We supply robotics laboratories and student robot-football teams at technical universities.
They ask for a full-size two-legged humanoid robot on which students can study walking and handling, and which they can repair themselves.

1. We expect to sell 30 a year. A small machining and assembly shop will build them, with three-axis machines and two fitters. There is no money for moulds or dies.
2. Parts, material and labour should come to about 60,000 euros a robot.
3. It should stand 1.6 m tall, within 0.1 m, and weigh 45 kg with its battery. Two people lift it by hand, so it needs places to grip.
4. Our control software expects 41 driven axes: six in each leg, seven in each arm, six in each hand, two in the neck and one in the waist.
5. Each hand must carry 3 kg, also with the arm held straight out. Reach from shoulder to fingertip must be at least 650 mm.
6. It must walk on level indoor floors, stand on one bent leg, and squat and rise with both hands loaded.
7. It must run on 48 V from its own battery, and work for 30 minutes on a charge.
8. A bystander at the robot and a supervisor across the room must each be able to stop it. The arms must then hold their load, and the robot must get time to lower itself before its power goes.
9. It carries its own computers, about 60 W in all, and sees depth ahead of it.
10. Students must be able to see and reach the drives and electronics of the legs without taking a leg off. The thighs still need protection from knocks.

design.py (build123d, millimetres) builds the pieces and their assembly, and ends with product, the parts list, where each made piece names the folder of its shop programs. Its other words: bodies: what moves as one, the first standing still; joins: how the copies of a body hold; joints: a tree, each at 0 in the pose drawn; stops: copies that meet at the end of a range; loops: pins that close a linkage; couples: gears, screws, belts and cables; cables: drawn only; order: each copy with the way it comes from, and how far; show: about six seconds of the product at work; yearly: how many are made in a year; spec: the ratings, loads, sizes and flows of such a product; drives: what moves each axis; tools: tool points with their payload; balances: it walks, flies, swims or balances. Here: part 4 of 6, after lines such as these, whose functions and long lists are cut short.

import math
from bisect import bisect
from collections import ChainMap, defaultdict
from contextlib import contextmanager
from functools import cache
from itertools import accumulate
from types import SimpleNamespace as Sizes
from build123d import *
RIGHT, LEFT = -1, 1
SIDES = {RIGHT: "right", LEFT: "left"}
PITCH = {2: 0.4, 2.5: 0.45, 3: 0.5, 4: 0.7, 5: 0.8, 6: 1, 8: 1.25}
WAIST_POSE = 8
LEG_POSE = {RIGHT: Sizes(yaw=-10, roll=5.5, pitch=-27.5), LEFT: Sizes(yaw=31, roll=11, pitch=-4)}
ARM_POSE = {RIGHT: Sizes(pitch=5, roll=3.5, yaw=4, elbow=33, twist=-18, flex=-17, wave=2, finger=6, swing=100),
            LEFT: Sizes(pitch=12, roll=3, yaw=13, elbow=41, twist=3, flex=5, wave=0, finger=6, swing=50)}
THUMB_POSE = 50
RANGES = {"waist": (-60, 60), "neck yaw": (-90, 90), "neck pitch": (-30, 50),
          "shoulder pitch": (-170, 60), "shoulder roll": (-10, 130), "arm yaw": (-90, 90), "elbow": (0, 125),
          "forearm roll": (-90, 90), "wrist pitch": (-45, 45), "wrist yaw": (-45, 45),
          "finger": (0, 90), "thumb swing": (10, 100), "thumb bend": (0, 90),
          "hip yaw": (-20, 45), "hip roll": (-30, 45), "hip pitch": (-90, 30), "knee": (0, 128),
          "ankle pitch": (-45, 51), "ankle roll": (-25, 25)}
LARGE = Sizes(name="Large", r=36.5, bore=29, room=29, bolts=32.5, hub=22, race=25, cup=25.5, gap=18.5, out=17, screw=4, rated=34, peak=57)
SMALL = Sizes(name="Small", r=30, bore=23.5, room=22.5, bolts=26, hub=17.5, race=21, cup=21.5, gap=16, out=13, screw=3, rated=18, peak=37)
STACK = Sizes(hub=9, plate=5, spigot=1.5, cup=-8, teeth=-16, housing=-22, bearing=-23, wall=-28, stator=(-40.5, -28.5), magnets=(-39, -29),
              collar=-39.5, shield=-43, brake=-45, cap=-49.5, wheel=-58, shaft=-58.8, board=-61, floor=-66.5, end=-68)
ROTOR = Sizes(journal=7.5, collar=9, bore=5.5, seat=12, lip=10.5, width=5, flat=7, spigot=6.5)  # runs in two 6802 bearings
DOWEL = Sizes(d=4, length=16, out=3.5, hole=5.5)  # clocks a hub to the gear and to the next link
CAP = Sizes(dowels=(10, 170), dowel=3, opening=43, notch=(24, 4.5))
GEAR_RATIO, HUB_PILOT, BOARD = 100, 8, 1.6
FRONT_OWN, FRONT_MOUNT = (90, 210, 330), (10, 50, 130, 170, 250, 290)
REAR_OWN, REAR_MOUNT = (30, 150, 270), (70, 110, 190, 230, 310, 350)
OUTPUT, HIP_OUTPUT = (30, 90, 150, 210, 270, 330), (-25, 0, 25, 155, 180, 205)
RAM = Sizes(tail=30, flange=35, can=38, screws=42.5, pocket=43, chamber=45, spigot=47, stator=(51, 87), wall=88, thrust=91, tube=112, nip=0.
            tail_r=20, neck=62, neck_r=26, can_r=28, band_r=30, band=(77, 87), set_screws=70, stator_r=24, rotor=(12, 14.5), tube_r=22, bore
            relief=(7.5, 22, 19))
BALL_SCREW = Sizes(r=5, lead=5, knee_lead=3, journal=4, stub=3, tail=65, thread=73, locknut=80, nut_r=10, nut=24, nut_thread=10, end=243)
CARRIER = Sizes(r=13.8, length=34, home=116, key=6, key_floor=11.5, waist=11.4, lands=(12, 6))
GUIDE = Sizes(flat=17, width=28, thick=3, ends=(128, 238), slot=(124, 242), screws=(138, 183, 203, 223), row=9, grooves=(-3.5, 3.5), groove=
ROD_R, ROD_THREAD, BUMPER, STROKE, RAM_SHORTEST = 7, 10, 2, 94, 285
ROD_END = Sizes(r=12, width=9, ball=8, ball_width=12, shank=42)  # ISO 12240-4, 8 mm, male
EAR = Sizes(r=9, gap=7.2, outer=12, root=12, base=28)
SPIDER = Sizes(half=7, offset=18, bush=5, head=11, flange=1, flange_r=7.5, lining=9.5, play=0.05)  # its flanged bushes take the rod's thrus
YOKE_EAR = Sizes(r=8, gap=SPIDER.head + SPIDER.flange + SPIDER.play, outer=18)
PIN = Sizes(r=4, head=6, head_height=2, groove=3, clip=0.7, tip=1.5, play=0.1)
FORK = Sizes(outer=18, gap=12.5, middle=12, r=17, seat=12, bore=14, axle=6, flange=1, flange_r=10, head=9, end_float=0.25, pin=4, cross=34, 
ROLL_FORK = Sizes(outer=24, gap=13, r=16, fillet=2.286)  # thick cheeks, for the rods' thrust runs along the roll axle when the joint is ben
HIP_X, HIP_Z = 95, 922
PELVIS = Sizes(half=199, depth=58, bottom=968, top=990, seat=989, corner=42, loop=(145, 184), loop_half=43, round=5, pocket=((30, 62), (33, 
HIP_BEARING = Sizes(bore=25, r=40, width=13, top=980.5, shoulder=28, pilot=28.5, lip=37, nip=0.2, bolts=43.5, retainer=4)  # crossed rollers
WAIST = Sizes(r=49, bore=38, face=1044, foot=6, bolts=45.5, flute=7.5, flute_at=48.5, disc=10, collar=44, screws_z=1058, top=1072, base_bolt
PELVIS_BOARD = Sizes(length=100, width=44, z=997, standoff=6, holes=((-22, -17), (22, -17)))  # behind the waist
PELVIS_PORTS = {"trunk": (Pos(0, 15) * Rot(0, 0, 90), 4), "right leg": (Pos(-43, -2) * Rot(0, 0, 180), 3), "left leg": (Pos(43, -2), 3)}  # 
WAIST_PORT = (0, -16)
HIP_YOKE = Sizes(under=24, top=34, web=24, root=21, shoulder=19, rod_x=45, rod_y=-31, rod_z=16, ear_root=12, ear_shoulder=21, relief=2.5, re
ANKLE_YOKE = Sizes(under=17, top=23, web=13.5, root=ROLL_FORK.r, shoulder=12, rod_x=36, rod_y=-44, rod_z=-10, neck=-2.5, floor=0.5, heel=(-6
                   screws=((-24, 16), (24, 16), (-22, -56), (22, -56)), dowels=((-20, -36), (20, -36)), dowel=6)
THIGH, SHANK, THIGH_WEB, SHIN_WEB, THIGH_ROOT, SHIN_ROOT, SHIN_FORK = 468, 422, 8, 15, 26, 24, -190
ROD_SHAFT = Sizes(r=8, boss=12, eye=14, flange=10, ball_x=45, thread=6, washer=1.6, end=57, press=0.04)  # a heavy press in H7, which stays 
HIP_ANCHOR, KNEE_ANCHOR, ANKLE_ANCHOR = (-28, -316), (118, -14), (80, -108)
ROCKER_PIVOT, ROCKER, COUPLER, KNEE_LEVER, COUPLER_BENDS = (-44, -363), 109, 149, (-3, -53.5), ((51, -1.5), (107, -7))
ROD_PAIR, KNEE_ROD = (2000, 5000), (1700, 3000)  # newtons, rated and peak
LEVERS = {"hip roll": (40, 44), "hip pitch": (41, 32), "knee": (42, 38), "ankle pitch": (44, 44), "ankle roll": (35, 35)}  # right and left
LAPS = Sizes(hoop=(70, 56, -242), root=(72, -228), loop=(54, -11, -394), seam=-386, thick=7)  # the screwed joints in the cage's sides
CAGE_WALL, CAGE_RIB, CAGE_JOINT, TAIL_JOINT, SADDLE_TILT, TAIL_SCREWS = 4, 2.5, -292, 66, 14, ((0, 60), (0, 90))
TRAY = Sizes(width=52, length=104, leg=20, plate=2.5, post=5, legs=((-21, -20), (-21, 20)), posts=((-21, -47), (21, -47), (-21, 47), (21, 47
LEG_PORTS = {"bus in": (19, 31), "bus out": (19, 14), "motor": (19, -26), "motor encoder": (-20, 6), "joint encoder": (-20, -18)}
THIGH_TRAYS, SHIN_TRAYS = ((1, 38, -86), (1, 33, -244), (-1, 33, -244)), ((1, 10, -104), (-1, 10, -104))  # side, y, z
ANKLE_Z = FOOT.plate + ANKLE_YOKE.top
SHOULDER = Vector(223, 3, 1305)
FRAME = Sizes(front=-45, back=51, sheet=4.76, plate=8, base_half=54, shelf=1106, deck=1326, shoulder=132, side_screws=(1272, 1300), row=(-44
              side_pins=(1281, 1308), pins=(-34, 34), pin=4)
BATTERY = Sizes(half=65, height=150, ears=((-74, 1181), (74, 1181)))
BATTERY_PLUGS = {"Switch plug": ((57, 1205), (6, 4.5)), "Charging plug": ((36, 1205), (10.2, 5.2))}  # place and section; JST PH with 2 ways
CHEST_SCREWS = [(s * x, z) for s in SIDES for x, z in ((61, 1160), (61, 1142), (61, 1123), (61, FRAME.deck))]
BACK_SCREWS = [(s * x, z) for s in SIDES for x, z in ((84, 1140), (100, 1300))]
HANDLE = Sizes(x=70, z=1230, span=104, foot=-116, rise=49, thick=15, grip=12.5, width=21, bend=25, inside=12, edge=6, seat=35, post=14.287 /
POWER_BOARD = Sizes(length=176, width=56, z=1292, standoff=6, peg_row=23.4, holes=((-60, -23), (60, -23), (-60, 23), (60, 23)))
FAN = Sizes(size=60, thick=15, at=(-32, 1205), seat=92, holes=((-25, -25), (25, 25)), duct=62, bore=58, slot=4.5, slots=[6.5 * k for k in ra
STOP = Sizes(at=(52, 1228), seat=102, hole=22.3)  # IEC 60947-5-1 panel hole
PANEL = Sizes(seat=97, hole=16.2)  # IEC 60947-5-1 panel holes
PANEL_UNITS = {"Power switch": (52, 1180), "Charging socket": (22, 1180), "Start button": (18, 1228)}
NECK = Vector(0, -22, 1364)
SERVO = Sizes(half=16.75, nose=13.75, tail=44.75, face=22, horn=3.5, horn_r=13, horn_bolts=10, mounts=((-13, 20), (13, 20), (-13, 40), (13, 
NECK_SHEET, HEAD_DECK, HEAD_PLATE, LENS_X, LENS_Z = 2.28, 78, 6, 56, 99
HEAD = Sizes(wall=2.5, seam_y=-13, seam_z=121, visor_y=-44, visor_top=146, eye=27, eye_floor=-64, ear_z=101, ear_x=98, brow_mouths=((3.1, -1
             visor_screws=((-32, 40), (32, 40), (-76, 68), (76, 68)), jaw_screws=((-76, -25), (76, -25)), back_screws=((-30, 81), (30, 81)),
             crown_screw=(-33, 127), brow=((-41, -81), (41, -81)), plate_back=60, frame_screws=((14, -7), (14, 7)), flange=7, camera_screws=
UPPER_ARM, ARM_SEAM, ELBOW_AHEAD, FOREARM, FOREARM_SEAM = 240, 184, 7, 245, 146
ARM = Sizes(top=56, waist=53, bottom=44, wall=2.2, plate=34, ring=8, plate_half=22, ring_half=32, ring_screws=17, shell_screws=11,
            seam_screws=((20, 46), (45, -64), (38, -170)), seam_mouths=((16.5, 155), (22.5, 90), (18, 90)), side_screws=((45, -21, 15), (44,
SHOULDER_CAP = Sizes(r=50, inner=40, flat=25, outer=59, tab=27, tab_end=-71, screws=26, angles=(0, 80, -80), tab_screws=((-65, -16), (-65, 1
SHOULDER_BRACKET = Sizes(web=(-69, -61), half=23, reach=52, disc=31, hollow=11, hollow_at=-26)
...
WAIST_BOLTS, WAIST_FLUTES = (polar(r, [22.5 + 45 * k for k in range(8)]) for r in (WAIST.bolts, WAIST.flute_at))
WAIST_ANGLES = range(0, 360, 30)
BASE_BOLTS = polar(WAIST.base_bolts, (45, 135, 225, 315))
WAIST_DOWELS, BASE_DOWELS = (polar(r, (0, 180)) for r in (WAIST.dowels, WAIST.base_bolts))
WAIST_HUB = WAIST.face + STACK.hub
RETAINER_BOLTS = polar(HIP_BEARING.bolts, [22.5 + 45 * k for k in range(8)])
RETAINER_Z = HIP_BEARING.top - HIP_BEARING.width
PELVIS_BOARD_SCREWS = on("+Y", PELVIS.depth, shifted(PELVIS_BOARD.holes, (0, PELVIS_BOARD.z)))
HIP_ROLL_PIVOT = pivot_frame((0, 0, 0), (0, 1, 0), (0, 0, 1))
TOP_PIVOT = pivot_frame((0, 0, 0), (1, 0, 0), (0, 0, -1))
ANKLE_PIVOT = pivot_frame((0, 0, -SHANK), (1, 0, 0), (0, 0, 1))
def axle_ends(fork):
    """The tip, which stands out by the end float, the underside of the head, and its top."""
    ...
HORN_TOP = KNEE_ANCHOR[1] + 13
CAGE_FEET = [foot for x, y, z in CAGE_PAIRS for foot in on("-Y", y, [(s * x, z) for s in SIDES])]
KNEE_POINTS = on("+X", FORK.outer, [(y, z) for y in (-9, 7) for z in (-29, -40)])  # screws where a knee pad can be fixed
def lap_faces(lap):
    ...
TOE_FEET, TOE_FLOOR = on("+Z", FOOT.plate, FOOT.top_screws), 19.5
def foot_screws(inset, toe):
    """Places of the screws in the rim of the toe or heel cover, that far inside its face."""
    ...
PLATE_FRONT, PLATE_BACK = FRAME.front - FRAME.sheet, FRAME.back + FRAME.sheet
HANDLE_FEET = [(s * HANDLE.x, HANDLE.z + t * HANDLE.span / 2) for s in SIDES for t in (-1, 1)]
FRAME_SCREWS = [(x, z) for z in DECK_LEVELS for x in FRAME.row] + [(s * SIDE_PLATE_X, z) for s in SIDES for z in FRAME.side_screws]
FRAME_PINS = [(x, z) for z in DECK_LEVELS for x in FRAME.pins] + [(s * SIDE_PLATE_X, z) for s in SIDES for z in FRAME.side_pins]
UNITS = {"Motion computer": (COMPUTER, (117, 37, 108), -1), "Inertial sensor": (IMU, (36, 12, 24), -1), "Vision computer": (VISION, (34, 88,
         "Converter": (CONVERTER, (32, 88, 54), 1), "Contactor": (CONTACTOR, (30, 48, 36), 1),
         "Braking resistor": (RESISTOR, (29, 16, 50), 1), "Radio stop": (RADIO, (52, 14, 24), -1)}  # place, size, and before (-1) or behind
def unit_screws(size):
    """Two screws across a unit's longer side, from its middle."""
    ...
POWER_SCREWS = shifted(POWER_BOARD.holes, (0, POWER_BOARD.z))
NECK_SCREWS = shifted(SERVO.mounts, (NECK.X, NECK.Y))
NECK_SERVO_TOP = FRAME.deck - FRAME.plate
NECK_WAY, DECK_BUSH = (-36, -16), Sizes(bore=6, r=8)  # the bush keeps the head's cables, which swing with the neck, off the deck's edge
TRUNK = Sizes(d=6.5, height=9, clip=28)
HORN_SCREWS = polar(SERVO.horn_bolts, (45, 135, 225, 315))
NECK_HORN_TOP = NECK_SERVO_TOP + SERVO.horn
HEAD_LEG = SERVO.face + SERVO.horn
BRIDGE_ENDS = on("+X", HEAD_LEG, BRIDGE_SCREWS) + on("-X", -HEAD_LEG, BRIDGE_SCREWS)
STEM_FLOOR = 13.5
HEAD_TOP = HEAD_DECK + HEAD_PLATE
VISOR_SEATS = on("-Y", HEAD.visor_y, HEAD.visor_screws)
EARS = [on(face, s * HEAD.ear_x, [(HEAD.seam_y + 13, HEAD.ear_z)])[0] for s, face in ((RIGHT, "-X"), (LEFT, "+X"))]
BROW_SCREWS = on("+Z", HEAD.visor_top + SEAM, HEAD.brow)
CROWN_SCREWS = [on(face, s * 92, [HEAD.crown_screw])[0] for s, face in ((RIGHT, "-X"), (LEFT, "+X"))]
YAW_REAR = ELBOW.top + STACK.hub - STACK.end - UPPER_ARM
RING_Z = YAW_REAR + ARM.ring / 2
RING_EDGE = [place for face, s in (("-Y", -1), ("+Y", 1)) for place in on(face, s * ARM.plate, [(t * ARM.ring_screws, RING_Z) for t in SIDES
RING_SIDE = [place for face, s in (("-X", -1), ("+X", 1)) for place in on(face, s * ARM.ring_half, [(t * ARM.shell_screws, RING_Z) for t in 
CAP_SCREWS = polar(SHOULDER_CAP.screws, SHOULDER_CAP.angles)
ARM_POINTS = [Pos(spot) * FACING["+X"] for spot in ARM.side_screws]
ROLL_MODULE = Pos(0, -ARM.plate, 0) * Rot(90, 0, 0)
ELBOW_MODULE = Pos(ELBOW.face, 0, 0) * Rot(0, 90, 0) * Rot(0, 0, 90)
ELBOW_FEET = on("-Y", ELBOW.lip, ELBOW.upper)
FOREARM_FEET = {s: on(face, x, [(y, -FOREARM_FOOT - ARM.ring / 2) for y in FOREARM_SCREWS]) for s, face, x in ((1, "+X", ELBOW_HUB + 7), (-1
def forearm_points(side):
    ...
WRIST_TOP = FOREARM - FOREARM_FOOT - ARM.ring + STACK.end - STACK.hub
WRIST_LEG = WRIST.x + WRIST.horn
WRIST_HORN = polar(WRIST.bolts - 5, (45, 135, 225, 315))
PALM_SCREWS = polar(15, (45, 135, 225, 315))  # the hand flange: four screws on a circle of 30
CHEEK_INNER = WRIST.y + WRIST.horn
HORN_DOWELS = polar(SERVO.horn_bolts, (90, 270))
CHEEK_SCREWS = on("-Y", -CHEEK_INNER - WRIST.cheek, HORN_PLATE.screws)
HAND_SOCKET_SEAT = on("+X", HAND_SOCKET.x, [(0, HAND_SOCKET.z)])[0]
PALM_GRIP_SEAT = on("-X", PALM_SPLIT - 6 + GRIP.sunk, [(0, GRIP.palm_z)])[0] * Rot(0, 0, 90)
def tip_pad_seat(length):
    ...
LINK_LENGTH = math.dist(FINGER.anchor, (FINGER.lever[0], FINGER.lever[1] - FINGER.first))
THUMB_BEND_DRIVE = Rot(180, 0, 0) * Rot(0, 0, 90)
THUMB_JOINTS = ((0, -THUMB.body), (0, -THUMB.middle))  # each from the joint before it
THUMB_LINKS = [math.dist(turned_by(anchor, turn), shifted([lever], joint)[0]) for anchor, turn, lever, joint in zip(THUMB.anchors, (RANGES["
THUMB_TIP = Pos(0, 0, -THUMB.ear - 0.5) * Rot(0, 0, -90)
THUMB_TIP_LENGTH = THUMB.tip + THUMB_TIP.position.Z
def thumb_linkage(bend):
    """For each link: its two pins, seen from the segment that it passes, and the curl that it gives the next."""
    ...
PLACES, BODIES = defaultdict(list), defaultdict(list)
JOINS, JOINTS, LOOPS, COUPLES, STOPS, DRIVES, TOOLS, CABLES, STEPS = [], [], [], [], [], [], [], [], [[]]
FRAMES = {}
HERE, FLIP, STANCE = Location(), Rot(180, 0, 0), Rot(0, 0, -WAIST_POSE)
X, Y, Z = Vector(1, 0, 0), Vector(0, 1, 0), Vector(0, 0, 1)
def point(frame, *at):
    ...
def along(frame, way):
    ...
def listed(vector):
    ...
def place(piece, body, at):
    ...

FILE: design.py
def step(names, frame, way, travel=80):
    STEPS[-1].append({"put": list(names), "from": listed(along(frame, way)), "travel": travel})
    return names


def put(piece, body, at, way=Z, travel=80, **joined):
    """One copy, fitted from its own direction way; press=, glue= and so on name what it is joined to."""
    name = step([place(piece, body, at)], at, way, travel)[0]
    JOINS.extend([name, other, how] for how, other in joined.items())
    return name


def fasten(piece, body, frame, seats, travel=None):
    """Screws or washers on their seats; those that look the same way go in together."""
    ways, names = defaultdict(list), []
    for seat in seats:
        ways[tuple(round(v, 2) + 0 for v in along(seat, Z))].append(seat)
    for batch in ways.values():
        names += step([place(piece, body, frame * seat) for seat in batch], frame * batch[0], Z, travel or 60)
    return names


@contextmanager
def group(name, frame, way, travel=150):
    """What is built aside, and then fitted as one."""
    STEPS.append([])
    yield
    steps = STEPS.pop()
    STEPS[-1].append({"group": name, "steps": steps})
    step(["@" + name], frame, way, travel)


def hinge(name, on_body, moves, frame, axis, limits=None, angle=0, **more):
    JOINTS.append({"name": name, "type": "hinge", "on": on_body, "moves": moves, "at": listed(frame.position), "axis": listed(along(frame, axis)), **more})
    if limits:
        JOINTS[-1]["range"] = [round(v - angle, 2) for v in limits]


def axis(side, name, on_body, moves, frame, way, angle):
    """A driven axis that stands at angle; gives the frame of the link that it moves."""
    hinge(f"{SIDES.get(side, '')} {name}".strip(), on_body, moves, frame, way, RANGES[name], angle)
    FRAMES[moves] = frame * Location((0, 0, 0), tuple(way), angle)
    return FRAMES[moves]


def drive(joint, by, rated, peak, speed, **more):
    DRIVES.append({"joint": joint, "by": list(by), "rated": rated, "peak": peak, "speed": speed, **more})


def cable(d, finish, *through):
    """through: (body, frame, points) for each link that it passes."""
    spots = [(body, point(frame, *at)) for body, frame, points in through for at in points]
    runs = [Vector(), *((b - a).normalized() for (_, a), (_, b) in zip(spots, spots[1:])), Vector()]
    CABLES.append({"d": d, "finish": finish, "through": [[body, listed(p), listed((u + v).normalized())] for (body, p), u, v in zip(spots, runs, runs[1:])]})


def twisted(d, colours, *through):
    """Wires laid round each other along one way."""
    spots = [(body, point(frame, *at)) for body, frame, points in through for at in points]
    way, across, core = Edge.make_spline([p for _, p in spots]), Vector(1, 2, 3), []
    count = round(way.length / 8)
    for k in range(count + 1):
        p, run = way @ (k / count), way % (k / count)
        across = (across - run * across.dot(run)).normalized().rotate(Axis((0, 0, 0), run), 80)
        core.append((min(spots, key=lambda spot: (spot[1] - p).length)[0], p, Axis((0, 0, 0), run), across * max(0.6, 0.52 / math.sin(math.pi / len(colours))) * d))
    for k, colour in enumerate(colours):
        cable(d, colour, *[(body, HERE, [p + lay.rotate(run, 360 * k / len(colours))]) for body, p, run, lay in core])


def ball_bearing(fixed, turning, at, way):
    return step([place("Rotor bearing outer", fixed, at), place("Rotor bearing inner", turning, at)], at, way)


def dowel(piece, body, at, into):
    put(piece, body, at, Z, 25, press=into)


def rotary_module(m, joint, fixed, output, at, turned, way, sense=1, hip=False, speed=180, travel=150):
    """Builds a module at its place; turned is the frame of its hub, and sense is 1 if the joint's axis is the module's."""
    rotor, size = f"{joint} rotor", m.name
    clocked = turned * Rot(0, 0, 90 * hip)
    FRAMES[joint + " module"] = at
    with group(f"{joint} module", at, way, travel):
        housing = put(f"{size} housing", fixed, at)
        front = ball_bearing(fixed, rotor, at * Pos(0, 0, STACK.wall), -Z)
        stator = put(f"{size} stator", fixed, at, -Z, glue=housing)
        with group(rotor, at, -Z):
            shaft = put("Rotor shaft", rotor, at)
            magnets = put(f"{size} rotor", rotor, at, glue=shaft)
            put("Shaft seal", rotor, at, press=shaft)
        rear = ball_bearing(fixed, rotor, at * Pos(0, 0, STACK.collar - ROTOR.width), -Z)
        shield = put(f"{size} shield", fixed, at, -Z)
        put("Lead sleeve", fixed, at, -Z, glue=shield)
        put("Wave washer", fixed, at, -Z)
        JOINS.extend([[front[0], housing, "press"], [front[1], shaft, "press"], [rear[1], shaft, "press"]])
        step([place("Brake", fixed, at), place("Brake disc", rotor, at)], at, -Z)
        fasten("Screw M2.5x12", fixed, at, BRAKE_SCREWS)
        put("Code wheel", rotor, at, -Z, glue=shaft)
        gear = [place(f"{'Hip' if hip else size} {part}", body, frame) for part, body, frame in (("circular spline", fixed, at), ("flexspline", output, clocked), ("wave generator", rotor, at))]
        bearing = [] if hip else [place(f"{size} output bearing outer", fixed, at), place(f"{size} output bearing inner", output, clocked)]
        step(gear + bearing, at, Z)
        face = put("Hip flange", fixed, at) if hip else bearing[0]
        JOINS.append([gear[2], shaft, "glue"])
        fasten("Screw M3x25", fixed, at, on("+Z", -3, polar(m.bolts, FRONT_OWN)))
        put(f"{size} lip seal", fixed, at, press=face)
        with group(f"{joint} hub", at, Z):
            flange = put("Hip hub" if hip else f"{size} hub", output, turned)
            tube = put("Cable tube", output, turned, -Z, press=flange)
            dowel("Dowel 4x16", output, clocked * Pos(m.out, 0, DOWEL.length - DOWEL.out) * FLIP, flange)
            if hip:
                dowel("Dowel 4x16", output, clocked * Pos(m.out, 0, HIP_HUB + DOWEL.out - DOWEL.length), flange)
            else:
                put("Hub liner", output, turned, Z, press=flange)
        put("Output encoder ring", output, at, -Z, glue=tube)
        with group(f"{joint} driver", at, -Z):
            driver = put("Joint driver", fixed, at * DRIVER_SEAT)
            put("Module plug", fixed, at * DRIVER_PLUG, solder=driver)
        fasten("Screw M2.5x5", fixed, at, raised(BRAKE_POSTS, BOARD))
        cap = put(f"{size} cap", fixed, at, -Z)
        put("Cap grommet", fixed, at, -Z, glue=cap)
        fasten("Screw M3x30", fixed, at, on("-Z", STACK.end + 3, polar(m.bolts, REAR_OWN)))
    module_leads(fixed, at, tapped=joint != "waist")
    hinge(rotor, fixed, rotor, at, Z * sense)
    COUPLES.append({"follows": rotor, "drive": joint, "ratio": -GEAR_RATIO, "between": [gear[2], gear[1]], "unit": True})
    drive(joint, (stator, magnets), m.rated, m.peak, speed, brake=True)


def mount_front(m, body, at, plate=STACK.plate):
    fasten("Screw M3x35" if plate else "Screw M3x30", body, at, on("+Z", plate, polar(m.bolts, FRONT_MOUNT)))


def mount_rear(m, body, at, plate):
    fasten("Screw M3x40" if plate > STACK.plate else "Screw M3x35", body, at, on("-Z", STACK.end - plate, polar(m.bolts, REAR_MOUNT)))


def cap_dowels(body, at, plate):
    for seat in on("+Z", STACK.end - 4, polar(SMALL.bolts, CAP.dowels)):
        dowel("Dowel 3x8", body, at * seat, plate)


def mount_hub(m, body, turned):
    fasten(f"Screw M{m.screw}x20", body, turned, on("+Z", STACK.hub + STACK.plate, polar(m.out, OUTPUT)))


def pin(grip, body, at):
    """A headed pin along z of at, with its clip."""
    name = put("Long pin" if grip > 2 * EAR.outer else "Short pin", body, at, Z, grip + 6)
    put("Pin clip", body, at * Pos(0, 0, -grip / 2 - PIN.play - 0.75), -X, 12, snap=name)


def bushes(fork, at, link, piece="Pivot bush"):
    for end in (at, at * FLIP):
        put(piece, fork, end, Z, 30, press=link)


def pivot(fork, middle, at, keyed, link, roll=False):
    """at is the pivot's frame in the fork, and keyed the same in link, the middle member, with x along the cross pin."""
    sizes = ROLL_FORK if roll else FORK
    (tip, _, top), cheek = axle_ends(sizes), at * Pos(0, 0, sizes.outer)
    axle = put("Roll axle" if roll else "Axle", middle, keyed, Z, 2 * sizes.outer + 9)
    key = put("Spring pin 4x24", middle, keyed * FACING["+X"], Z, 28, press=link)
    JOINS.append([key, axle, "press"])
    put("Axle washer", middle, at * FLIP * Pos(0, 0, -tip), Z, 20)
    fasten("Button screw M6x12", middle, at, on("-Z", tip - 2), 20)
    put("Encoder magnet", middle, at * Pos(0, 0, top - 2), Z, 20, glue=axle)
    put("Joint encoder", fork, cheek, Z, 20)
    fasten("Screw M2.5x12", fork, cheek, on("+Z", 7.5, FORK.sensor), 20)


def linear_actuator(name, link, carrier, ball, tip, cover, knee=False):
    """Between a ball on link and a pin of carrier; ball and tip are frames with x along their shafts. A knee's has a finer screw and a bushed clevis."""
    case, rod, screw = f"{name} case", f"{name} rod", f"{name} screw"
    kind, lead = ("Fine ball", BALL_SCREW.knee_lead) if knee else ("Ball", BALL_SCREW.lead)
    reach = tip.position - ball.position
    out = reach.length - RAM_SHORTEST
    at = FRAMES[case] = Plane(origin=ball.position, x_dir=along(tip, X) * cover, z_dir=reach).location
    slid = at * Pos(0, 0, out)
    can = put("Actuator can", case, at)
    step([place("Thrust bearing outer", case, at), place("Thrust bearing inner", screw, at)], at, Z)
    stator = put("Actuator stator", case, at, -Z, glue=can)
    fasten("Set screw M3x4", case, at, radial(RAM.can_r, RAM.set_screws, STATOR_ANGLES), 10)
    tube = put("Actuator tube", case, at)
    fasten("Screw M3x16", case, at, on("+Z", RAM.foot, RAM_BOLTS), 150)
    rear = put("Bumper", case, at * Pos(0, 0, CARRIER.home - BUMPER), Z, 150, glue=tube)
    with group(f"{name} spindle", at, Z, 220):
        unit = step([place(f"{kind} screw", screw, at), place(f"{kind} nut", rod, slid)], at, Z)
        carriage = put("Nut carrier", rod, slid, Z, 140)
        put("Actuator rod", rod, slid * Pos(0, 0, ROD_START), Z, 140)
    with group(f"{name} rotor", at, -Z):
        sleeve = put("Rotor sleeve", screw, at)
        magnets = put("Actuator rotor", screw, at, -Z, glue=sleeve)
    JOINS.append([sleeve, unit[0], "glue"])
    put("Thin nut M8", screw, at * Pos(0, 0, BALL_SCREW.locknut) * FLIP)
    cup = put("Magnet cup", screw, at, -Z, glue=unit[0])
    put("Encoder magnet", screw, at * Pos(0, 0, MAGNET_Z), -Z, glue=cup)
    with group(f"{name} tail", at, -Z):
        tail = put("Actuator tail", case, at)
        put("Motor encoder", case, at, glue=tail)
    fasten("Countersunk screw M3x8", case, at, radial(RAM.neck_r, RAM.screws, TAIL_ANGLES), 15)
    put("Actuator guide", case, at, -Y, 30)
    fasten("Button screw M3x8", case, at, on("-Y", -GUIDE.flat - GUIDE.thick, GUIDE_SCREWS))
    with group(f"{name} nose", at, Z):
        nose = put("Actuator nose", case, at)
        put("Rod bush", case, at, -Z, press=nose)
        put("Rod wiper", case, at, press=nose)
        front = put("Bumper", case, at * Pos(0, 0, CARRIER.home + CARRIER.length + STROKE), -Z, glue=nose)
    fasten("Screw M2.5x8", case, at, on("+Z", RAM.end - 2.5, NOSE_SCREWS))
    eye = slid * Pos(0, 0, RAM_SHORTEST)
    clevis = put("Knee clevis" if knee else "Clevis", rod, eye)
    for face in ("+X", "-X") * knee:
        put("Ear bush", rod, eye * FACING[face], Z, 15, press=clevis)
    with group(f"{name} rod end", at, -Z):
        step([place("Rod end", case, at), place("Rod end ball", link, ball * FACING["+X"])], at, Z)
        put("Thin nut M8", case, at * Pos(0, 0, RAM.tail) * FLIP, -Z)
    hinge(f"{name} clevis", carrier, rod, tip, X)
    JOINTS.append({"name": name, "type": "slide", "on": rod, "moves": case, "at": listed(tip.position), "axis": listed(-reach.normalized()), "range": [-out, STROKE - out]})
    STOPS.extend([{"joint": name, "at": -out, "between": [carriage, rear]}, {"joint": name, "at": STROKE - out, "between": [carriage, front]}])
    LOOPS.append({"between": [case, link], "type": "ball", "at": listed(ball.position), "axis": listed(along(ball, X))})
    hinge(screw, case, screw, at, Z)
    COUPLES.append({"follows": screw, "drive": name, "ratio": -360 / lead, "between": list(unit), "unit": True})
    return stator, magnets


def actuator_pair(name, link, anchor, base, yoke_at, sizes, cover):
    """Two actuators on the rod shaft of link; gives their motors, and the places of the pins that hang their spiders in a yoke of base."""
    motors, forks = [], []
    for s, word in ((RIGHT, "A"), (LEFT, "B")):
        title, ball = f"{name} actuator {word}", anchor * Pos(s * ROD_SHAFT.ball_x, 0, 0)
        fork = yoke_at * Pos(s * sizes.rod_x, sizes.rod_y, sizes.rod_z)
        aim = point(fork.inverse(), ball.position)
        spider = fork * Rot(0, math.degrees(math.atan2(-aim.X, -aim.Z)), 0)
        tip, body = spider * Pos(0, 0, -SPIDER.offset), f"{title} spider"
        hinge(body, base, body, fork, Y)
        with group(title, ball, X * s, 60):
            motors.append(linear_actuator(title, link, body, ball, tip, cover))
            with group(body, spider, Z, 40):
                cross = put("Spider", body, spider)
                bushes(body, spider * FACING["+Y"], cross, "Spider bush")
                put("Short bush", body, tip * FACING["+X"], press=cross)
            pin(2 * EAR.outer, f"{title} rod", tip * FACING["+X" if s > 0 else "-X"])
        forks.append(fork * FACING["-Y"])
        seat = on("+X" if s > 0 else "-X", s * ROD_END.ball_width / 2)
        fasten("Rod washer", link, ball, seat, 20)
        fasten("Thin nut M6", link, ball, raised(seat, ROD_SHAFT.washer), 20)
    return motors, forks


def board_trays(body, frame, trays, half):
    for side, y, z in trays:
        at = frame * Plane(origin=(side * half, y, z), x_dir=(0, 1, 0), z_dir=(side, 0, 0)).location
        top = TRAY.leg + TRAY.plate + TRAY.post
        face = FRAMES[body, side, z] = at * Pos(0, 0, top + BOARD)
        put("Board tray", body, at, Z, 40)
        fasten("Screw M3x10", body, at, on("+Z", 4, TRAY.legs), 40)
        with group(f"{body} driver {len(PLACES['Leg driver']) + 1}", at, Z, 30):
            board = put("Leg driver", body, at * Pos(0, 0, top))
            for port, spot in LEG_PORTS.items():
                put("Sensor plug" if "encoder" in port else "Motor plug" if port == "motor" else "Power plug", body, face * Pos(spot), solder=board)
        fasten("Tapping screw 2.2x6.5", body, face, on("+Z", 0, TRAY.posts), 20)


def leg(side):
    word, pose = SIDES[side], LEG_POSE[side]
    hip, cross, thigh, shin, ankle, foot = (f"{word} {link}" for link in ("hip yoke", "hip cross", "thigh", "shin", "ankle cross", "foot"))
    drop = (HIP_Z - ANKLE_Z) / math.cos(math.radians(pose.roll)) - 2 * FORK.cross - THIGH * math.cos(math.radians(pose.pitch))
    lean = math.degrees(math.acos(drop / SHANK))
    knee = lean - pose.pitch
    at_hip = axis(side, "hip yaw", "pelvis", hip, STANCE * Pos(side * HIP_X, 0, HIP_Z), Z * side, pose.yaw)
    at_cross = axis(side, "hip roll", hip, cross, at_hip, -Y * side, pose.roll)
    at_thigh = axis(side, "hip pitch", cross, thigh, at_cross * Pos(0, 0, -FORK.cross), X, pose.pitch)
    at_shin = axis(side, "knee", thigh, shin, at_thigh * Pos(0, 0, -THIGH), X, knee)
    at_ankle = axis(side, "ankle pitch", shin, ankle, at_shin * Pos(0, 0, -SHANK), X, -lean)
    at_foot = axis(side, "ankle roll", ankle, foot, at_ankle * Pos(0, 0, -FORK.cross), -Y * side, -pose.roll)

    module, hub = STANCE * Pos(side * HIP_X, 0, PELVIS.seat) * FLIP, at_hip * Pos(0, 0, PELVIS.seat - HIP_Z) * FLIP
    rotary_module(LARGE, f"{word} hip yaw", "pelvis", hip, module, hub, -Z, -side, hip=True, speed=240)
    mount_front(LARGE, "pelvis", module)
    under = STANCE * Pos(side * HIP_X, 0, 0)
    step([place(f"Hip bearing {race}", body, under * Pos(0, 0, RETAINER_Z)) for race, body in (("outer", "pelvis"), ("inner", hip))], under, -Z)
    put("Hip retainer", "pelvis", under, -Z)
    fasten("Button screw M3x10", "pelvis", under, on("-Z", RETAINER_Z - HIP_BEARING.retainer, RETAINER_BOLTS))
    put("Hip collar", hip, hub)
    with group(hip, at_hip, -Z):
        bushes(hip, at_hip * HIP_ROLL_PIVOT, put("Hip yoke", hip, at_hip), "Roll bush")
    fasten("Screw M4x50", hip, at_hip, on("-Z", HIP_YOKE.under, polar(LARGE.out, HIP_OUTPUT)))
    hip_cross = put("Cross", cross, at_cross, -Z)
    pivot(hip, cross, at_hip * HIP_ROLL_PIVOT, at_cross * HIP_ROLL_PIVOT, hip_cross, roll=True)

    lever = turned_by(KNEE_LEVER, knee, (0, -THIGH))
    elbow = meeting(ROCKER_PIVOT, ROCKER, lever, COUPLER, 1)
    rocker, coupler = f"{word} knee rocker", f"{word} knee coupler"
    at_rocker = at_thigh * Pos(0, *ROCKER_PIVOT) * Rot(bearing_of(ROCKER_PIVOT, elbow), 0, 0) * SIDE.location
    at_coupler = at_thigh * Pos(0, *elbow) * Rot(bearing_of(elbow, lever), 0, 0) * SIDE.location
    hinge(rocker, thigh, rocker, at_rocker, Z)
    hinge(coupler, rocker, coupler, at_coupler, Z)
    LOOPS.append({"between": [coupler, shin], "at": listed(point(at_coupler, COUPLER, 0, 0)), "axis": listed(along(at_coupler, Z))})
    with group(thigh, at_cross, -Z):
        frame = put("Thigh frame", thigh, at_thigh)
        bushes(thigh, at_thigh * TOP_PIVOT, frame)
        put("Long bush", thigh, at_rocker, press=frame)
        put("Rod shaft", thigh, at_thigh * on("+X", 0, [HIP_ANCHOR])[0], press=frame)
        with group(f"{word} knee actuator", at_thigh, Y):
            knee_motor = linear_actuator(f"{word} knee actuator", thigh, rocker, at_thigh * Pos(0, *KNEE_ANCHOR), at_thigh * Pos(0, *elbow), -1, knee=True)
        pin(2 * EAR.outer, thigh, at_thigh * on("+X", 0, [KNEE_ANCHOR])[0])
        with group(coupler, at_thigh, Y):
            link = put("Coupler", coupler, at_coupler)
            put("Short bush", coupler, at_coupler, press=link)
            put("Long bush", coupler, at_coupler * Pos(COUPLER, 0, 0), press=link)
        put("Rocker", rocker, at_rocker * Pos(0, 0, FORK.gap), Z, 15)
        put("Rocker", rocker, at_rocker * FLIP * Pos(0, 0, FORK.gap), Z, 15)
        for x in (0, ROCKER):
            pin(2 * FORK.outer, rocker, at_rocker * Pos(x, 0, 0))
        board_trays(thigh, at_thigh, THIGH_TRAYS, THIGH_WEB)
        hip_motors, forks = actuator_pair(f"{word} hip", thigh, at_thigh * Pos(0, *HIP_ANCHOR), hip, at_hip, HIP_YOKE, 1)
    pivot(thigh, cross, at_thigh * TOP_PIVOT, at_cross * Pos(0, 0, -FORK.cross) * TOP_PIVOT, hip_cross)
    for fork in forks:
        pin(2 * YOKE_EAR.outer, hip, fork)

    STEPS[-1].append({"put": [place("Cage guard", thigh, at_thigh)], "path": [listed(along(at_thigh, move)) for move in (-Y * 14, -Z * 300)]})
    with group(shin, at_shin, -Z):
        beam = put("Shin beam", shin, at_shin)
        for frame_of_pivot in (TOP_PIVOT, ANKLE_PIVOT):
            bushes(shin, at_shin * frame_of_pivot, beam)
        put("Rod shaft", shin, at_shin * on("+X", 0, [ANKLE_ANCHOR])[0], press=beam)
    pivot(shin, thigh, at_shin * TOP_PIVOT, at_thigh * Pos(0, 0, -THIGH) * TOP_PIVOT, frame)
    pin(2 * FORK.outer, shin, at_shin * on("+X", 0, [KNEE_LEVER])[0])
    fasten("Screw M3x5", shin, at_shin, KNEE_POINTS, 20)
    board_trays(shin, at_shin, SHIN_TRAYS, FORK.outer)
    floor, at_yoke = at_foot * Pos(0, 0, -ANKLE_Z), at_foot * FLIP
    ankle_motors, forks = actuator_pair(f"{word} ankle", shin, at_shin * Pos(0, *ANKLE_ANCHOR), foot, at_yoke, ANKLE_YOKE, -1)
    with group(foot, at_ankle, -Z):
        plate = put("Foot plate", foot, floor)
        put("Sole", foot, floor, -Z, glue=plate)
        for seat in on("-Z", ANKLE_YOKE.top + 5, ANKLE_YOKE.dowels):
            dowel("Dowel 6x10", foot, at_yoke * seat, plate)
        with group(f"{foot} yoke", at_yoke, -Z):
            bushes(foot, at_yoke * HIP_ROLL_PIVOT, put("Ankle yoke", foot, at_yoke), "Roll bush")
        fasten("Screw M5x12", foot, at_yoke, on("-Z", ANKLE_YOKE.under, ANKLE_YOKE.screws))
        at_block = at_ankle * Pos(0, 0, -FORK.cross) * FLIP
        ankle_cross = put("Cross", ankle, at_block, -Z)
        pivot(foot, ankle, at_yoke * HIP_ROLL_PIVOT, at_block * HIP_ROLL_PIVOT, ankle_cross, roll=True)
    pivot(shin, ankle, at_shin * ANKLE_PIVOT, at_ankle * TOP_PIVOT, ankle_cross)
    for fork in forks:
        pin(2 * YOKE_EAR.outer, foot, fork)
    for cover, toe in (("Toe cover", True), ("Heel cover", False)):
        put(cover, foot, floor, -Y if toe else Y, 150)
        fasten("Button screw M3x8", foot, floor, foot_screws(1, toe), 20)
    fasten("Screw M3x25", foot, floor, raised(TOE_FEET, TOE_FLOOR), 45)

    put("Cage spine", thigh, at_thigh, -Y)
    put("Cage loop", thigh, at_thigh, -Y)
    fasten("Screw M3x10", thigh, at_thigh, raised(CAGE_FEET, 5), 30)
    put("Cage tail", thigh, at_thigh, Y)
    fasten("Tapping screw 2.2x9.5", thigh, at_thigh, raised(lap_faces(LAPS.hoop) + lap_faces(LAPS.loop), 3), 12)
    fasten("Screw M3x10", thigh, at_thigh, on("+Z", HORN_TOP + 4, TAIL_SCREWS), 40)

    # 0.9 N m rated and 2.2 N m peak give 1,000 and 2,500 N a rod on a 5 mm lead. The knee's 3 mm lead gives 1,700 N, and its driver stops at the screw's 3,000 N.
    # Torques are those of the levers in the stance; both rods of a pair serve both axes.
    for joint, motor, (rated, peak), speed, other in (("hip roll", hip_motors[0], ROD_PAIR, 300, "hip pitch"), ("hip pitch", hip_motors[1], ROD_PAIR, 300, "hip roll"),
                                                      ("knee", knee_motor, KNEE_ROD, 240, None),
                                                      ("ankle pitch", ankle_motors[0], ROD_PAIR, 300, "ankle roll"), ("ankle roll", ankle_motors[1], ROD_PAIR, 300, "ankle pitch")):
        lever = LEVERS[joint][side == LEFT] / 1000
        drive(f"{word} {joint}", motor, round(rated * lever), round(peak * lever), speed, **({"with": f"{word} {other}"} if other else {}))


def finger_drive(fixed, turning, at, axle, way, piece="Finger drive"):
    """axle is the frame of its output's square hole."""
    return step([place(piece, fixed, at), place(f"{piece} output", turning, axle)], at, way, 60)


def thumb(side, root, turn, palm):
    word, t = SIDES[side], THUMB
    palm_body, base, body, middle, tip, long_link, short_link = (f"{word} {name}" for name in ("hand", "thumb base", "thumb", "thumb middle", "thumb tip", "thumb link", "thumb tip link"))
    at_base = axis(side, "thumb swing", palm_body, base, root, -Z * side, ARM_POSE[side].swing)
    with group(base, root, -Y, 60):
        swing = finger_drive(palm_body, base, root * Rot(-90, 0, 0) * turn, at_base, -Z)
        fork = put("Thumb base", base, at_base, -Y, 30)
        put("Square pin", base, at_base, Z, 17, press=fork)
    JOINS.append([swing[0], palm, "glue"])

    first, second = thumb_linkage(THUMB_POSE)
    at_body = axis(side, "thumb bend", base, body, at_base * Pos(0, -t.reach, 0), -X, THUMB_POSE)
    at_middle = at_body * Pos(0, *THUMB_JOINTS[0]) * Rot(first.curl, 0, 0)
    at_tip = at_middle * Pos(0, *THUMB_JOINTS[1]) * Rot(second.curl, 0, 0)
    at_long, at_short = (frame * Pos(x, *pins.start) * Rot(bearing_of(pins.start, pins.end), 0, 0) * SIDE.location
                         for frame, x, pins in ((at_body, -t.gap[0], first), (at_middle, t.gap[0] - FINGER.link, second)))
    axle, through = at_base * on("+X", 0, [(-t.reach, 0)])[0], on("-X", t.half)[0]
    with group(body, at_body, -Z):
        shell = put("Thumb body", body, at_body)
        put("Finger pad", body, at_body * on("+Y", GRIP.thumb[0], [(0, GRIP.thumb[1])])[0], glue=shell)
        bend = finger_drive(body, base, at_body * THUMB_BEND_DRIVE, axle, -Z, "Thumb drive")
        JOINS.append([bend[0], shell, "glue"])
        put("Thumb link", long_link, at_long, X, 70)
        with group(middle, at_middle, -Z, 30):
            knuckle = put("Thumb knuckle", middle, at_middle)
            put("Thumb sleeve", middle, at_middle, -Z, 30, glue=knuckle)
        put("Grooved pin 3x18", middle, at_middle * through, Z, 20, press=knuckle)
        put("Grooved pin 2x18", middle, at_middle * Pos(0, *t.levers[0]) * through, Z, 20, press=knuckle)
        put("Thumb tip link", short_link, at_short, X, 35)
        put("Grooved pin 2x10", body, at_short, -Z, 15, press=shell)
        with group(tip, at_tip, -Z, 30):
            end = put("Thumb tip", tip, at_tip)
            put("Tip pad", tip, at_tip * THUMB_TIP * tip_pad_seat(THUMB_TIP_LENGTH), glue=end)
        put("Grooved pin 3x18", middle, at_tip * through, Z, 20, press=knuckle)
        put("Grooved pin 2x10", tip, at_short * Pos(THUMB_LINKS[1], 0, 0), -Z, 15, press=end)
    put("Long square pin", base, axle, Z, 20, press=fork)
    put("Grooved pin 2x4", base, at_long, Z, 8, press=fork)
    hinge(middle, body, middle, at_middle, X)
    hinge(tip, middle, tip, at_tip, X)
    for name, start, end, at, length in zip((long_link, short_link), (base, body), (middle, tip), (at_long, at_short), THUMB_LINKS):
        hinge(name, start, name, at, Z)
        LOOPS.append({"between": [name, end], "at": listed(point(at, length, 0, 0)), "axis": listed(along(at, Z))})
    drive(f"{word} thumb swing", swing, 0.25, 0.7, 150)
    drive(f"{word} thumb bend", bend, 0.7, 1.8, 70)  # 5.5 N rated and 14 N peak at the tip's pad

def hand(side, at):
    word, pose, palm_body = SIDES[side], ARM_POSE[side], f"{SIDES[side]} hand"
    turn = Rot(0, 0, 0 if side == LEFT else 180)
    palm = put(f"{word.title()} palm", palm_body, at)

    middle = turned_by((0, -FINGER.first), -pose.finger)
    lever = meeting(middle, math.hypot(*FINGER.lever), FINGER.anchor, LINK_LENGTH, 1)
    curl = bearing_of((0, 0), FINGER.lever) - bearing_of(middle, lever)
    for y, digit in list(zip(KNUCKLES, DIGITS))[::side]:
        joint, first, second, rod = (f"{word} {digit}{part}" for part in (" finger", " base", " tip", " link"))
        root = at * Pos(0, y, KNUCKLE_Z) * turn
        at_first, at_second = root * Rot(0, pose.finger, 0), root * Pos(middle[0], 0, middle[1]) * Rot(0, curl, 0)
        face = FINGER.half + 0.3
        at_link = root * Pos(FINGER.anchor[0], face + FINGER.link, FINGER.anchor[1]) * Rot(0, -bearing_of(FINGER.anchor, lever), 0) * FRONT.location
        with group(joint, root, -X, 40):
            motor = finger_drive(palm_body, first, root, at_first * FACING["-Y"], Z)
            bone = put("Finger base", first, at_first, -Z)
            put("Square pin", first, at_first * FACING["-Y"], Z, 17, press=bone)
            put("Finger pad", first, at_first * on("-X", 2 - FINGER.r, [(0, -18)])[0] * Rot(0, 0, 90), glue=bone)
            knuckle = put("Finger knuckle", second, at_second, -Z)
            put("Grooved pin 3x14", second, at_second * FACING["-Y"] * Pos(0, 0, -7), Z, 17, press=knuckle)
            at_tip = at_second * Pos(0, 0, -FINGER.stub)
            tip = put("Finger tip", second, at_tip, -Z, glue=knuckle)
            put("Tip pad", second, at_tip * tip_pad_seat(FINGER.tip - FINGER.stub), glue=tip)
            put("Finger link", rod, at_link, -Z)
            put("Link stud", second, at_link * Pos(LINK_LENGTH, 0, -0.1) * FLIP, Z, 20, press=knuckle)
            with group(f"{joint} anchor", at_link, -Z, 10):
                anchor = put("Link anchor", palm_body, root * Pos(0, ANCHOR.near + ANCHOR.thick, 0) * FRONT.location)
                put("Dowel 2x4", palm_body, at_link * Pos(0, 0, FINGER.link) * FLIP, -Z, 5, press=anchor)
        JOINS.append([anchor, palm, "glue"])
        hinge(joint, palm_body, first, root, Y, RANGES["finger"], pose.finger)
        hinge(second, first, second, at_second, Y)
        hinge(rod, palm_body, rod, at_link, Z)
        LOOPS.append({"between": [rod, second], "at": listed(point(at_link, LINK_LENGTH, 0, 0)), "axis": listed(along(at_link, Z))})
        drive(joint, motor, 0.25, 0.7, 150)
    with group(f"{word} palm pad", at * turn, -X, 20):
        pad = put("Palm pad", palm_body, at * turn)
        put("Palm grip", palm_body, at * turn * PALM_GRIP_SEAT, glue=pad)
    put("Hand socket", palm_body, at * turn * HAND_SOCKET_SEAT, Z, 20, glue=palm)
    fasten("Tapping screw 2.2x9.5", palm_body, at * turn, on("-X", PALM_SPLIT - 3, PAD_SCREWS), 15)

    x, y, z = THUMB.at
    thumb(side, at * Pos(side * x, y, z), turn, palm)
    put("Hand fork", palm_body, at)
    fasten("Tapping screw 2.2x9.5", palm_body, at, on("+Z", WRIST.sole + 3, PALM_SCREWS))
    TOOLS.append({"on": palm, "at": listed(point(at, -side * 25, 0, -125)), "payload_kg": 3})


def arm(side):
    word, pose = SIDES[side], ARM_POSE[side]
    shoulder, upper, elbow, fore, wrist, gimbal, palm = (f"{word} {link}" for link in ("shoulder", "upper arm", "elbow link", "forearm", "wrist fork", "wrist servo", "hand"))
    centre, outward = Pos(side * SHOULDER.X, SHOULDER.Y, SHOULDER.Z), Rot(0, 0 if side == LEFT else 180, 0)
    at_shoulder = axis(side, "shoulder pitch", "torso", shoulder, centre, X, pose.pitch)
    at_upper = axis(side, "shoulder roll", shoulder, upper, at_shoulder, -Y * side, pose.roll)
    at_yaw = axis(side, "arm yaw", upper, elbow, at_upper, Z * side, pose.yaw)
    at_elbow = FRAMES[elbow] = at_yaw * Pos(0, -ELBOW_AHEAD, -UPPER_ARM)
    at_fore = axis(side, "elbow", elbow, fore, at_elbow, -X, pose.elbow)
    at_wrist = axis(side, "forearm roll", fore, wrist, at_fore * Pos(0, ELBOW_AHEAD, -FOREARM), Z * side, pose.twist)
    at_gimbal = axis(side, "wrist pitch", wrist, gimbal, at_wrist, -X, pose.flex)
    at_hand = axis(side, "wrist yaw", gimbal, palm, at_gimbal, Y * side, pose.wave)

    bracket = at_shoulder * outward
    put("Shoulder bracket", shoulder, bracket, X)
    mount_hub(LARGE, shoulder, pitch_hub(side))
    roll, yaw = at_upper * ROLL_MODULE, Pos(0, 0, YAW_REAR + STACK.end) * FLIP
    with group(upper, at_upper, Y):
        cap_dowels(upper, at_upper * yaw, put("Arm ring", upper, at_upper))
        rotary_module(SMALL, f"{word} arm yaw", upper, elbow, at_upper * yaw, at_yaw * yaw, Z, -side)
        mount_rear(SMALL, upper, at_upper * yaw, ARM.ring)
        mount_front(SMALL, upper, at_upper * yaw, 0)
        put("Arm front plate", upper, roll)
        fasten("Button screw M4x12", upper, roll, on("+Z", STACK.plate, [(s * ARM.ring_screws, RING_Z) for s in SIDES]))
        rotary_module(LARGE, f"{word} shoulder roll", upper, shoulder, roll, bracket * ROLL_MODULE, -Z, side)
        mount_front(LARGE, upper, roll)
        rear = roll * Pos(0, 0, STACK.end) * Rot(0, 180, 0)
        put("Arm rear plate", upper, rear)
        fasten("Button screw M4x12", upper, rear, on("+Z", STACK.plate, [(s * ARM.ring_screws, RING_Z) for s in SIDES]))
        mount_rear(LARGE, upper, roll, STACK.plate)
        halves = (at_upper, at_upper * Rot(0, 0, 180))
        for half in halves:
            put("Upper arm shell", upper, half, X)
            fasten("Screw M3x10", upper, half, on("+X", ARM.ring_half + 4, [(s * ARM.shell_screws, RING_Z) for s in SIDES]))
        for half in halves:
            fasten("Tapping screw 2.2x9.5", upper, half, on("+X", 3, ARM.seam_screws))
            fasten("Tapping screw 2.2x6.5", upper, half, ARM_POINTS, 15)
    mount_hub(LARGE, shoulder, bracket * ROLL_MODULE)
    put("Shoulder front cap", shoulder, bracket, -Y)
    fasten("Screw M3x8", shoulder, bracket, on("-Y", -SHOULDER_BRACKET.reach - 1.5, CAP_SCREWS + list(SHOULDER_CAP.tab_screws)))
    put("Shoulder rear cap", shoulder, bracket * FLIP, -Y)
    fasten("Screw M3x8", shoulder, bracket * FLIP, on("-Y", 2.5 - SHOULDER_BRACKET.reach, SHOULDER_CAP.tab_screws))

    put("Elbow bracket", elbow, at_elbow, -Z)
    mount_hub(SMALL, elbow, at_yaw * yaw)
    rotary_module(SMALL, f"{word} elbow", elbow, fore, at_elbow * ELBOW_MODULE, at_fore * ELBOW_MODULE, -Z, -1, travel=100)
    mount_front(SMALL, elbow, at_elbow * ELBOW_MODULE)
    put("Elbow rear shell", elbow, at_elbow, Y)
    put("Elbow front shell", elbow, at_elbow, -Y)
    fasten("Screw M3x8", elbow, at_elbow, raised(ELBOW_FEET, 2))
    fasten("Tapping screw 2.2x9.5", elbow, at_elbow, on("-Y", -3, ELBOW.lower))
    twist = Pos(0, 0, WRIST_TOP + STACK.hub) * FLIP
    at_twist = at_fore * Pos(0, ELBOW_AHEAD, -FOREARM) * twist
    with group(fore, at_fore, X, 30):
        cap_dowels(fore, at_twist, put("Forearm bracket", fore, at_fore))
        rotary_module(SMALL, f"{word} forearm roll", fore, wrist, at_twist, at_wrist * twist, Z, -side, speed=240)
        mount_rear(SMALL, fore, at_twist, ARM.ring)
        mount_front(SMALL, fore, at_twist, 0)
    mount_hub(SMALL, fore, at_fore * ELBOW_MODULE)
    for s, shell in ((1, "Forearm shell A"), (-1, "Forearm shell B")):
        put(shell, fore, at_fore, X * s)
        fasten("Screw M3x8", fore, at_fore, raised(FOREARM_FEET[s], 2))
        fasten("Tapping screw 2.2x6.5", fore, at_fore * Rot(0, 0, 0 if s > 0 else 180), forearm_points(s), 15)
    fasten("Tapping screw 2.2x9.5", fore, at_fore, on("-X", -3, FOREARM_SEAMS))

    fork = put("Wrist fork", wrist, at_wrist, -Z)
    mount_hub(SMALL, wrist, at_wrist * twist)
    put("Wrist converter", wrist, at_wrist * on("-X", WRIST_LEG, [(0, WRIST.brick_z)])[0], Y, 50, glue=fork)
    servo = step([place("Wrist servo", gimbal, at_gimbal)] + [place("Wrist horn", wrist, at_wrist * seat) for seat in on("+X", WRIST.x) + on("-X", -WRIST.x)]
                 + [place("Wrist horn", palm, at_hand * seat) for seat in on("+Y", WRIST.y) + on("-Y", -WRIST.y)], at_wrist, -Z)
    for half in (at_wrist, at_wrist * Rot(0, 0, 180)):
        fasten("Button screw M2.5x8", wrist, half, on("+X", WRIST_LEG + WRIST.leg, WRIST_HORN))
        put("Wrist shell", wrist, half, X)
        fasten("Button screw M3x6", wrist, half, on("+X", WRIST_LEG + WRIST.leg + 2, WRIST.shell_screws))
    for half in (at_wrist, at_wrist * Rot(0, 0, 180)):
        fasten("Tapping screw 2.2x9.5", wrist, half, on("+X", 3, [WRIST.seam_screw]))
    cheeks = (at_hand, at_hand * Rot(0, 0, 180))
    for half, word_end in zip(cheeks, "AB"):
        with group(f"{word} horn plate {word_end}", half, -Y, 20):
            plate = put("Horn plate", palm, half)
            for seat in on("+Y", -CHEEK_INNER - 3, HORN_DOWELS):
                dowel("Dowel 2.5x6", palm, half * seat, plate)
        fasten("Screw M2.5x5", palm, half, on("-Y", HORN_PLATE.sunk - HORN_PLATE.thick - CHEEK_INNER, WRIST_HORN), 20)
    with group(palm, at_hand, -Z):
        hand(side, at_hand)
    for half in cheeks:
        fasten("Countersunk screw M3x8", palm, half, CHEEK_SCREWS, 20)
    # A full load on a level hand asks 4.2 N m.
    drive(f"{word} wrist pitch", (servo[0], servo[1]), 4.6, 12, 240)
    drive(f"{word} wrist yaw", (servo[0], servo[3]), 4.6, 12, 240)


def pitch_module(side):
    return Plane(origin=(side * FRAME.shoulder, SHOULDER.Y, SHOULDER.Z), x_dir=(0, 0, -1), z_dir=(side, 0, 0)).location


def pitch_hub(side):
    return pitch_module(side) * Rot(0, 0, side * (ARM_POSE[side].pitch + 90))


def waist():
    module, hub = STANCE * Pos(0, 0, WAIST.face), Pos(0, 0, WAIST.face)
    plate = put("Pelvis plate", "pelvis", STANCE)
    for seat in on("+Z", PELVIS.top - 5, WAIST_DOWELS):
        dowel("Dowel 6x10", "pelvis", STANCE * seat, plate)
    axis(0, "waist", "pelvis", "torso", module, Z, WAIST_POSE)
    with group("waist", HERE, Z):
        put("Waist housing", "pelvis", STANCE)
        rotary_module(LARGE, "waist", "pelvis", "torso", module, hub, -Z)
        mount_front(LARGE, "pelvis", module)
    fasten("Screw M4x14", "pelvis", STANCE, on("+Z", PELVIS.top + WAIST.foot, WAIST_BOLTS))
    disc = put("Waist disc", "torso", HERE)
    put("Cap grommet", "torso", Pos(0, 0, WAIST_HUB + 2 - STACK.end), glue=disc)
    mount_hub(LARGE, "torso", hub)
    seat = STANCE * on("+Y", PELVIS.depth + PELVIS_BOARD.standoff, [(0, PELVIS_BOARD.z)])[0]
    face = FRAMES["pelvis board"] = seat * Pos(0, 0, BOARD)
    fasten("Board spacer", "pelvis", STANCE, PELVIS_BOARD_SCREWS)
    with group("pelvis board", seat, Z):
        board = put("Pelvis board", "pelvis", seat)
        for port, (at, _) in PELVIS_PORTS.items():
            put("Trunk plug" if port == "trunk" else "Power plug", "pelvis", face * at, solder=board)
        put("Module plug", "pelvis", face * Pos(WAIST_PORT) * Rot(0, 0, 90), solder=board)
    fasten("Screw M3x14", "pelvis", STANCE, raised(PELVIS_BOARD_SCREWS, PELVIS_BOARD.standoff + BOARD))


def upper_body():
    with group("upper body", HERE, Z, 40):
        torso()
        head()
        for side in SIDES:
            arm(side)
        chest_shells()
    fasten("Button screw M3x12", "torso", HERE, radial(WAIST.collar, WAIST.screws_z, WAIST_ANGLES), 13)


def frame_pins(plate, seats):
    JOINS.extend([name, plate, "press"] for name in fasten("Spring pin 4x10", "torso", HERE, seats, 15))


def torso():
    collar = put("Waist collar", "torso", HERE)
    for seat in on("+Z", WAIST.top - 5, BASE_DOWELS):
        dowel("Dowel 6x10", "torso", seat, collar)
    base = put("Torso base", "torso", HERE)
    put("Cable clip", "torso", Pos(0, TRUNK.clip, WAIST.top + FRAME.plate), glue=base)
    fasten("Screw M5x16", "torso", HERE, on("+Z", WAIST.top + FRAME.plate, BASE_BOLTS))
    with group("front plate", HERE, -Y):
        frame_pins(put("Front plate", "torso", HERE), on("+Y", FRAME.front + 0.4, FRAME_PINS))
        for name, ((x, z), size, way) in UNITS.items():
            put(name, "torso", Pos(x, FRAME.front if way > 0 else PLATE_FRONT, z), Y * way)
            fasten("Screw M3x10", "torso", HERE, on("-Y" if way > 0 else "+Y", PLATE_FRONT if way > 0 else FRAME.front, shifted(unit_screws(size), (x, z))))
        for seat in on("-Y", PLATE_FRONT, HANDLE_FEET):
            put("Handle post", "torso", seat)
        fasten("Button screw M6x16", "torso", HERE, on("+Y", FRAME.front, HANDLE_FEET))
    put("Battery shelf", "torso", HERE, Y)
    with group("neck deck", HERE, Y):
        top_deck = put("Neck deck", "torso", HERE)
        put("Deck bush", "torso", Pos(*NECK_WAY, FRAME.deck), Z, 15, press=top_deck)
        at = Pos(NECK.X, NECK.Y, NECK_SERVO_TOP - SERVO.face)
        servo = step([place("Neck servo", "torso", at), place("Neck horn", "neck", at * Pos(0, 0, SERVO.face))], at, -Z)
        fasten("Screw M2.5x10", "torso", HERE, on("+Z", FRAME.deck - 3, NECK_SCREWS))
        drive("neck yaw", servo, 2.1, 10, 180)
    for side, word in SIDES.items():
        with group(f"{word} shoulder plate", HERE, Y):
            put("Shoulder plate", "torso", pitch_module(side))
            rotary_module(LARGE, f"{word} shoulder pitch", "torso", f"{word} shoulder", pitch_module(side), pitch_hub(side), -Z, side)
            mount_front(LARGE, "torso", pitch_module(side))
    fasten("Button screw M4x12", "torso", HERE, on("-Y", PLATE_FRONT, FRAME_SCREWS))
    with group("back plate", HERE, Y):
        frame_pins(put("Back plate", "torso", HERE), on("-Y", FRAME.back - 0.4, FRAME_PINS))
    fasten("Screw M4x12", "torso", HERE, on("+Y", PLATE_BACK, FRAME_SCREWS))
    pack = put("Battery", "torso", HERE, Y, 120)
    for name, (at, _) in BATTERY_PLUGS.items():
        put(name, "torso", on("+Y", PLATE_BACK + 3, [at])[0], Z, 20, press=pack)
    fasten("Screw M4x8", "torso", HERE, on("+Y", PLATE_BACK + 3, BATTERY.ears))
    fasten("Board spacer", "torso", HERE, on("+Y", PLATE_BACK, POWER_SCREWS))
    put("Power board", "torso", on("+Y", PLATE_BACK + POWER_BOARD.standoff, [(0, POWER_BOARD.z)])[0])
    fasten("Screw M3x12", "torso", HERE, on("+Y", PLATE_BACK + POWER_BOARD.standoff + BOARD, POWER_SCREWS))


def chest_shells():
    put("Chest front", "torso", HERE, -Y, 150)
    fasten("Screw M3x8", "torso", HERE, on("-Y", PLATE_FRONT - 4, CHEST_SCREWS), 90)
    for s in SIDES:
        put("Handle", "torso", Pos(s * HANDLE.x, HANDLE.foot, HANDLE.z), -Y)
    fasten("Screw M6x45", "torso", HERE, on("-Y", HANDLE.foot - HANDLE.seat, HANDLE_FEET))
    with group("chest back", HERE, Y):
        half = put("Right chest back", "torso", HERE)
        put("Left chest back", "torso", HERE, X, glue=half)
        fan = on("-Y", FAN.seat, [FAN.at])[0]
        put("Fan", "torso", fan)
        fasten("Tapping screw 2.2x22", "torso", fan, on("+Z", FAN.thick, FAN.holes))
        button = on("+Y", STOP.seat, [STOP.at])[0]
        put("Stop button", "torso", button)
        put("Stop button nut", "torso", button * Pos(0, 0, -3) * FLIP)
        for name, seat in zip(PANEL_UNITS, on("+Y", PANEL.seat, PANEL_UNITS.values())):
            put(name, "torso", seat)
            put("Panel nut", "torso", seat * Pos(0, 0, -3) * FLIP)
    fasten("Screw M3x8", "torso", HERE, on("+Y", PLATE_BACK + 4, BACK_SCREWS), 70)


def head():
    at = Pos(NECK)
    axis(0, "neck yaw", "torso", "neck", at, Z, 0)
    axis(0, "neck pitch", "neck", "head", at, X, 0)
    put("Neck stem", "neck", at)
    fasten("Screw M2.5x16", "neck", HERE, on("+Z", NECK_HORN_TOP + STEM_FLOOR, shifted(HORN_SCREWS, (NECK.X, NECK.Y))))
    servo = step([place("Neck servo", "neck", at * FACING["+X"])] + [place("Neck horn", "head", at * seat) for seat in on("+X", SERVO.face) + on("-X", -SERVO.face)], at, Z)
    fasten("Screw M2.5x8", "neck", at, on("-Y", -SERVO.nose - 4, SERVO.front))
    drive("neck pitch", servo[:2], 2.1, 10, 180)
    with group("head frame", at, Z):
        put("Head plate", "head", at)
        for half in (at, at * Rot(0, 0, 180)):
            put("Head bracket", "head", half, -Z)
            fasten("Screw M3x8", "head", half, on("-Z", HEAD_DECK - NECK_SHEET, HEAD.frame_screws))
        put("Neck bridge", "head", at, -Y, 40)
        fasten("Screw M2.5x8", "head", at, raised(BRIDGE_ENDS, NECK_SHEET), 20)
        with group("camera", at, Z):
            camera = put("Stereo camera", "head", at)
            for s in SIDES:
                put("Lens", "head", at * on("-Y", -64, [(s * LENS_X, LENS_Z)])[0], glue=camera)
        fasten("Screw M3x12", "head", at, on("-Z", HEAD_DECK, HEAD.camera_screws))
    outer = HEAD_LEG + NECK_SHEET
    fasten("Screw M2.5x5", "head", at, on("+X", outer, HORN_SCREWS) + on("-X", -outer, HORN_SCREWS))
    put("Jaw", "head", at, -Y, 120)
    fasten("Tapping screw 2.2x13", "head", at, on("+Z", HEAD_TOP, HEAD.jaw_screws))
    put("Crown", "head", at, Z)
    fasten("Tapping screw 2.2x9.5", "head", at, raised(CROWN_SCREWS, 3))
    put("Visor", "head", at, -Y)
    fasten("Tapping screw 2.2x9.5", "head", at, raised(VISOR_SEATS + BROW_SCREWS, 3))
    with group("head back", at, Y):
        put("Head back", "head", at)
        for side, ear in zip(SIDES, EARS):
            put("Antenna", "head", at * Pos(ear.position) * Rot(0, 0, 0 if side == LEFT else 180), X)
            put("Antenna nut", "head", at * ear * Pos(0, 0, -3) * FLIP, Z, 20)
    fasten("Screw M3x10", "head", at, on("+Y", HEAD.plate_back + 4, HEAD.back_screws))


def tapped(places, d, depth, pitch=None, male=False):
    """Threads that run inward from their places."""
    return [{"male": male, "d": d, "pitch": pitch or PITCH[d], "from": listed(at.position), "to": listed(point(at, 0, 0, -depth))} for at in places]


def unit_threads(name):
    _, size, way = UNITS[name]
    return tapped(on("-Y" if way > 0 else "+Y", 0, unit_screws(size)), 3, 8)


def copies(piece, shape):
    return [at * shape for at in PLACES[piece]]


# ---------------------------------------------------------------- harness

POWER_WIRE = 1.8  # 1.3 mm2 (16 AWG) with thin ETFE, the most that a Mini-Fit contact takes
SLEEVE, BUS_PAIR, PHASES = "black rubber", ("red plastic", "black plastic"), ("red plastic", "black plastic", "#d9a08c plastic")


def link(body, *points):
    return body, FRAMES[body], points


def in_torso(*points):
    return "torso", HERE, points
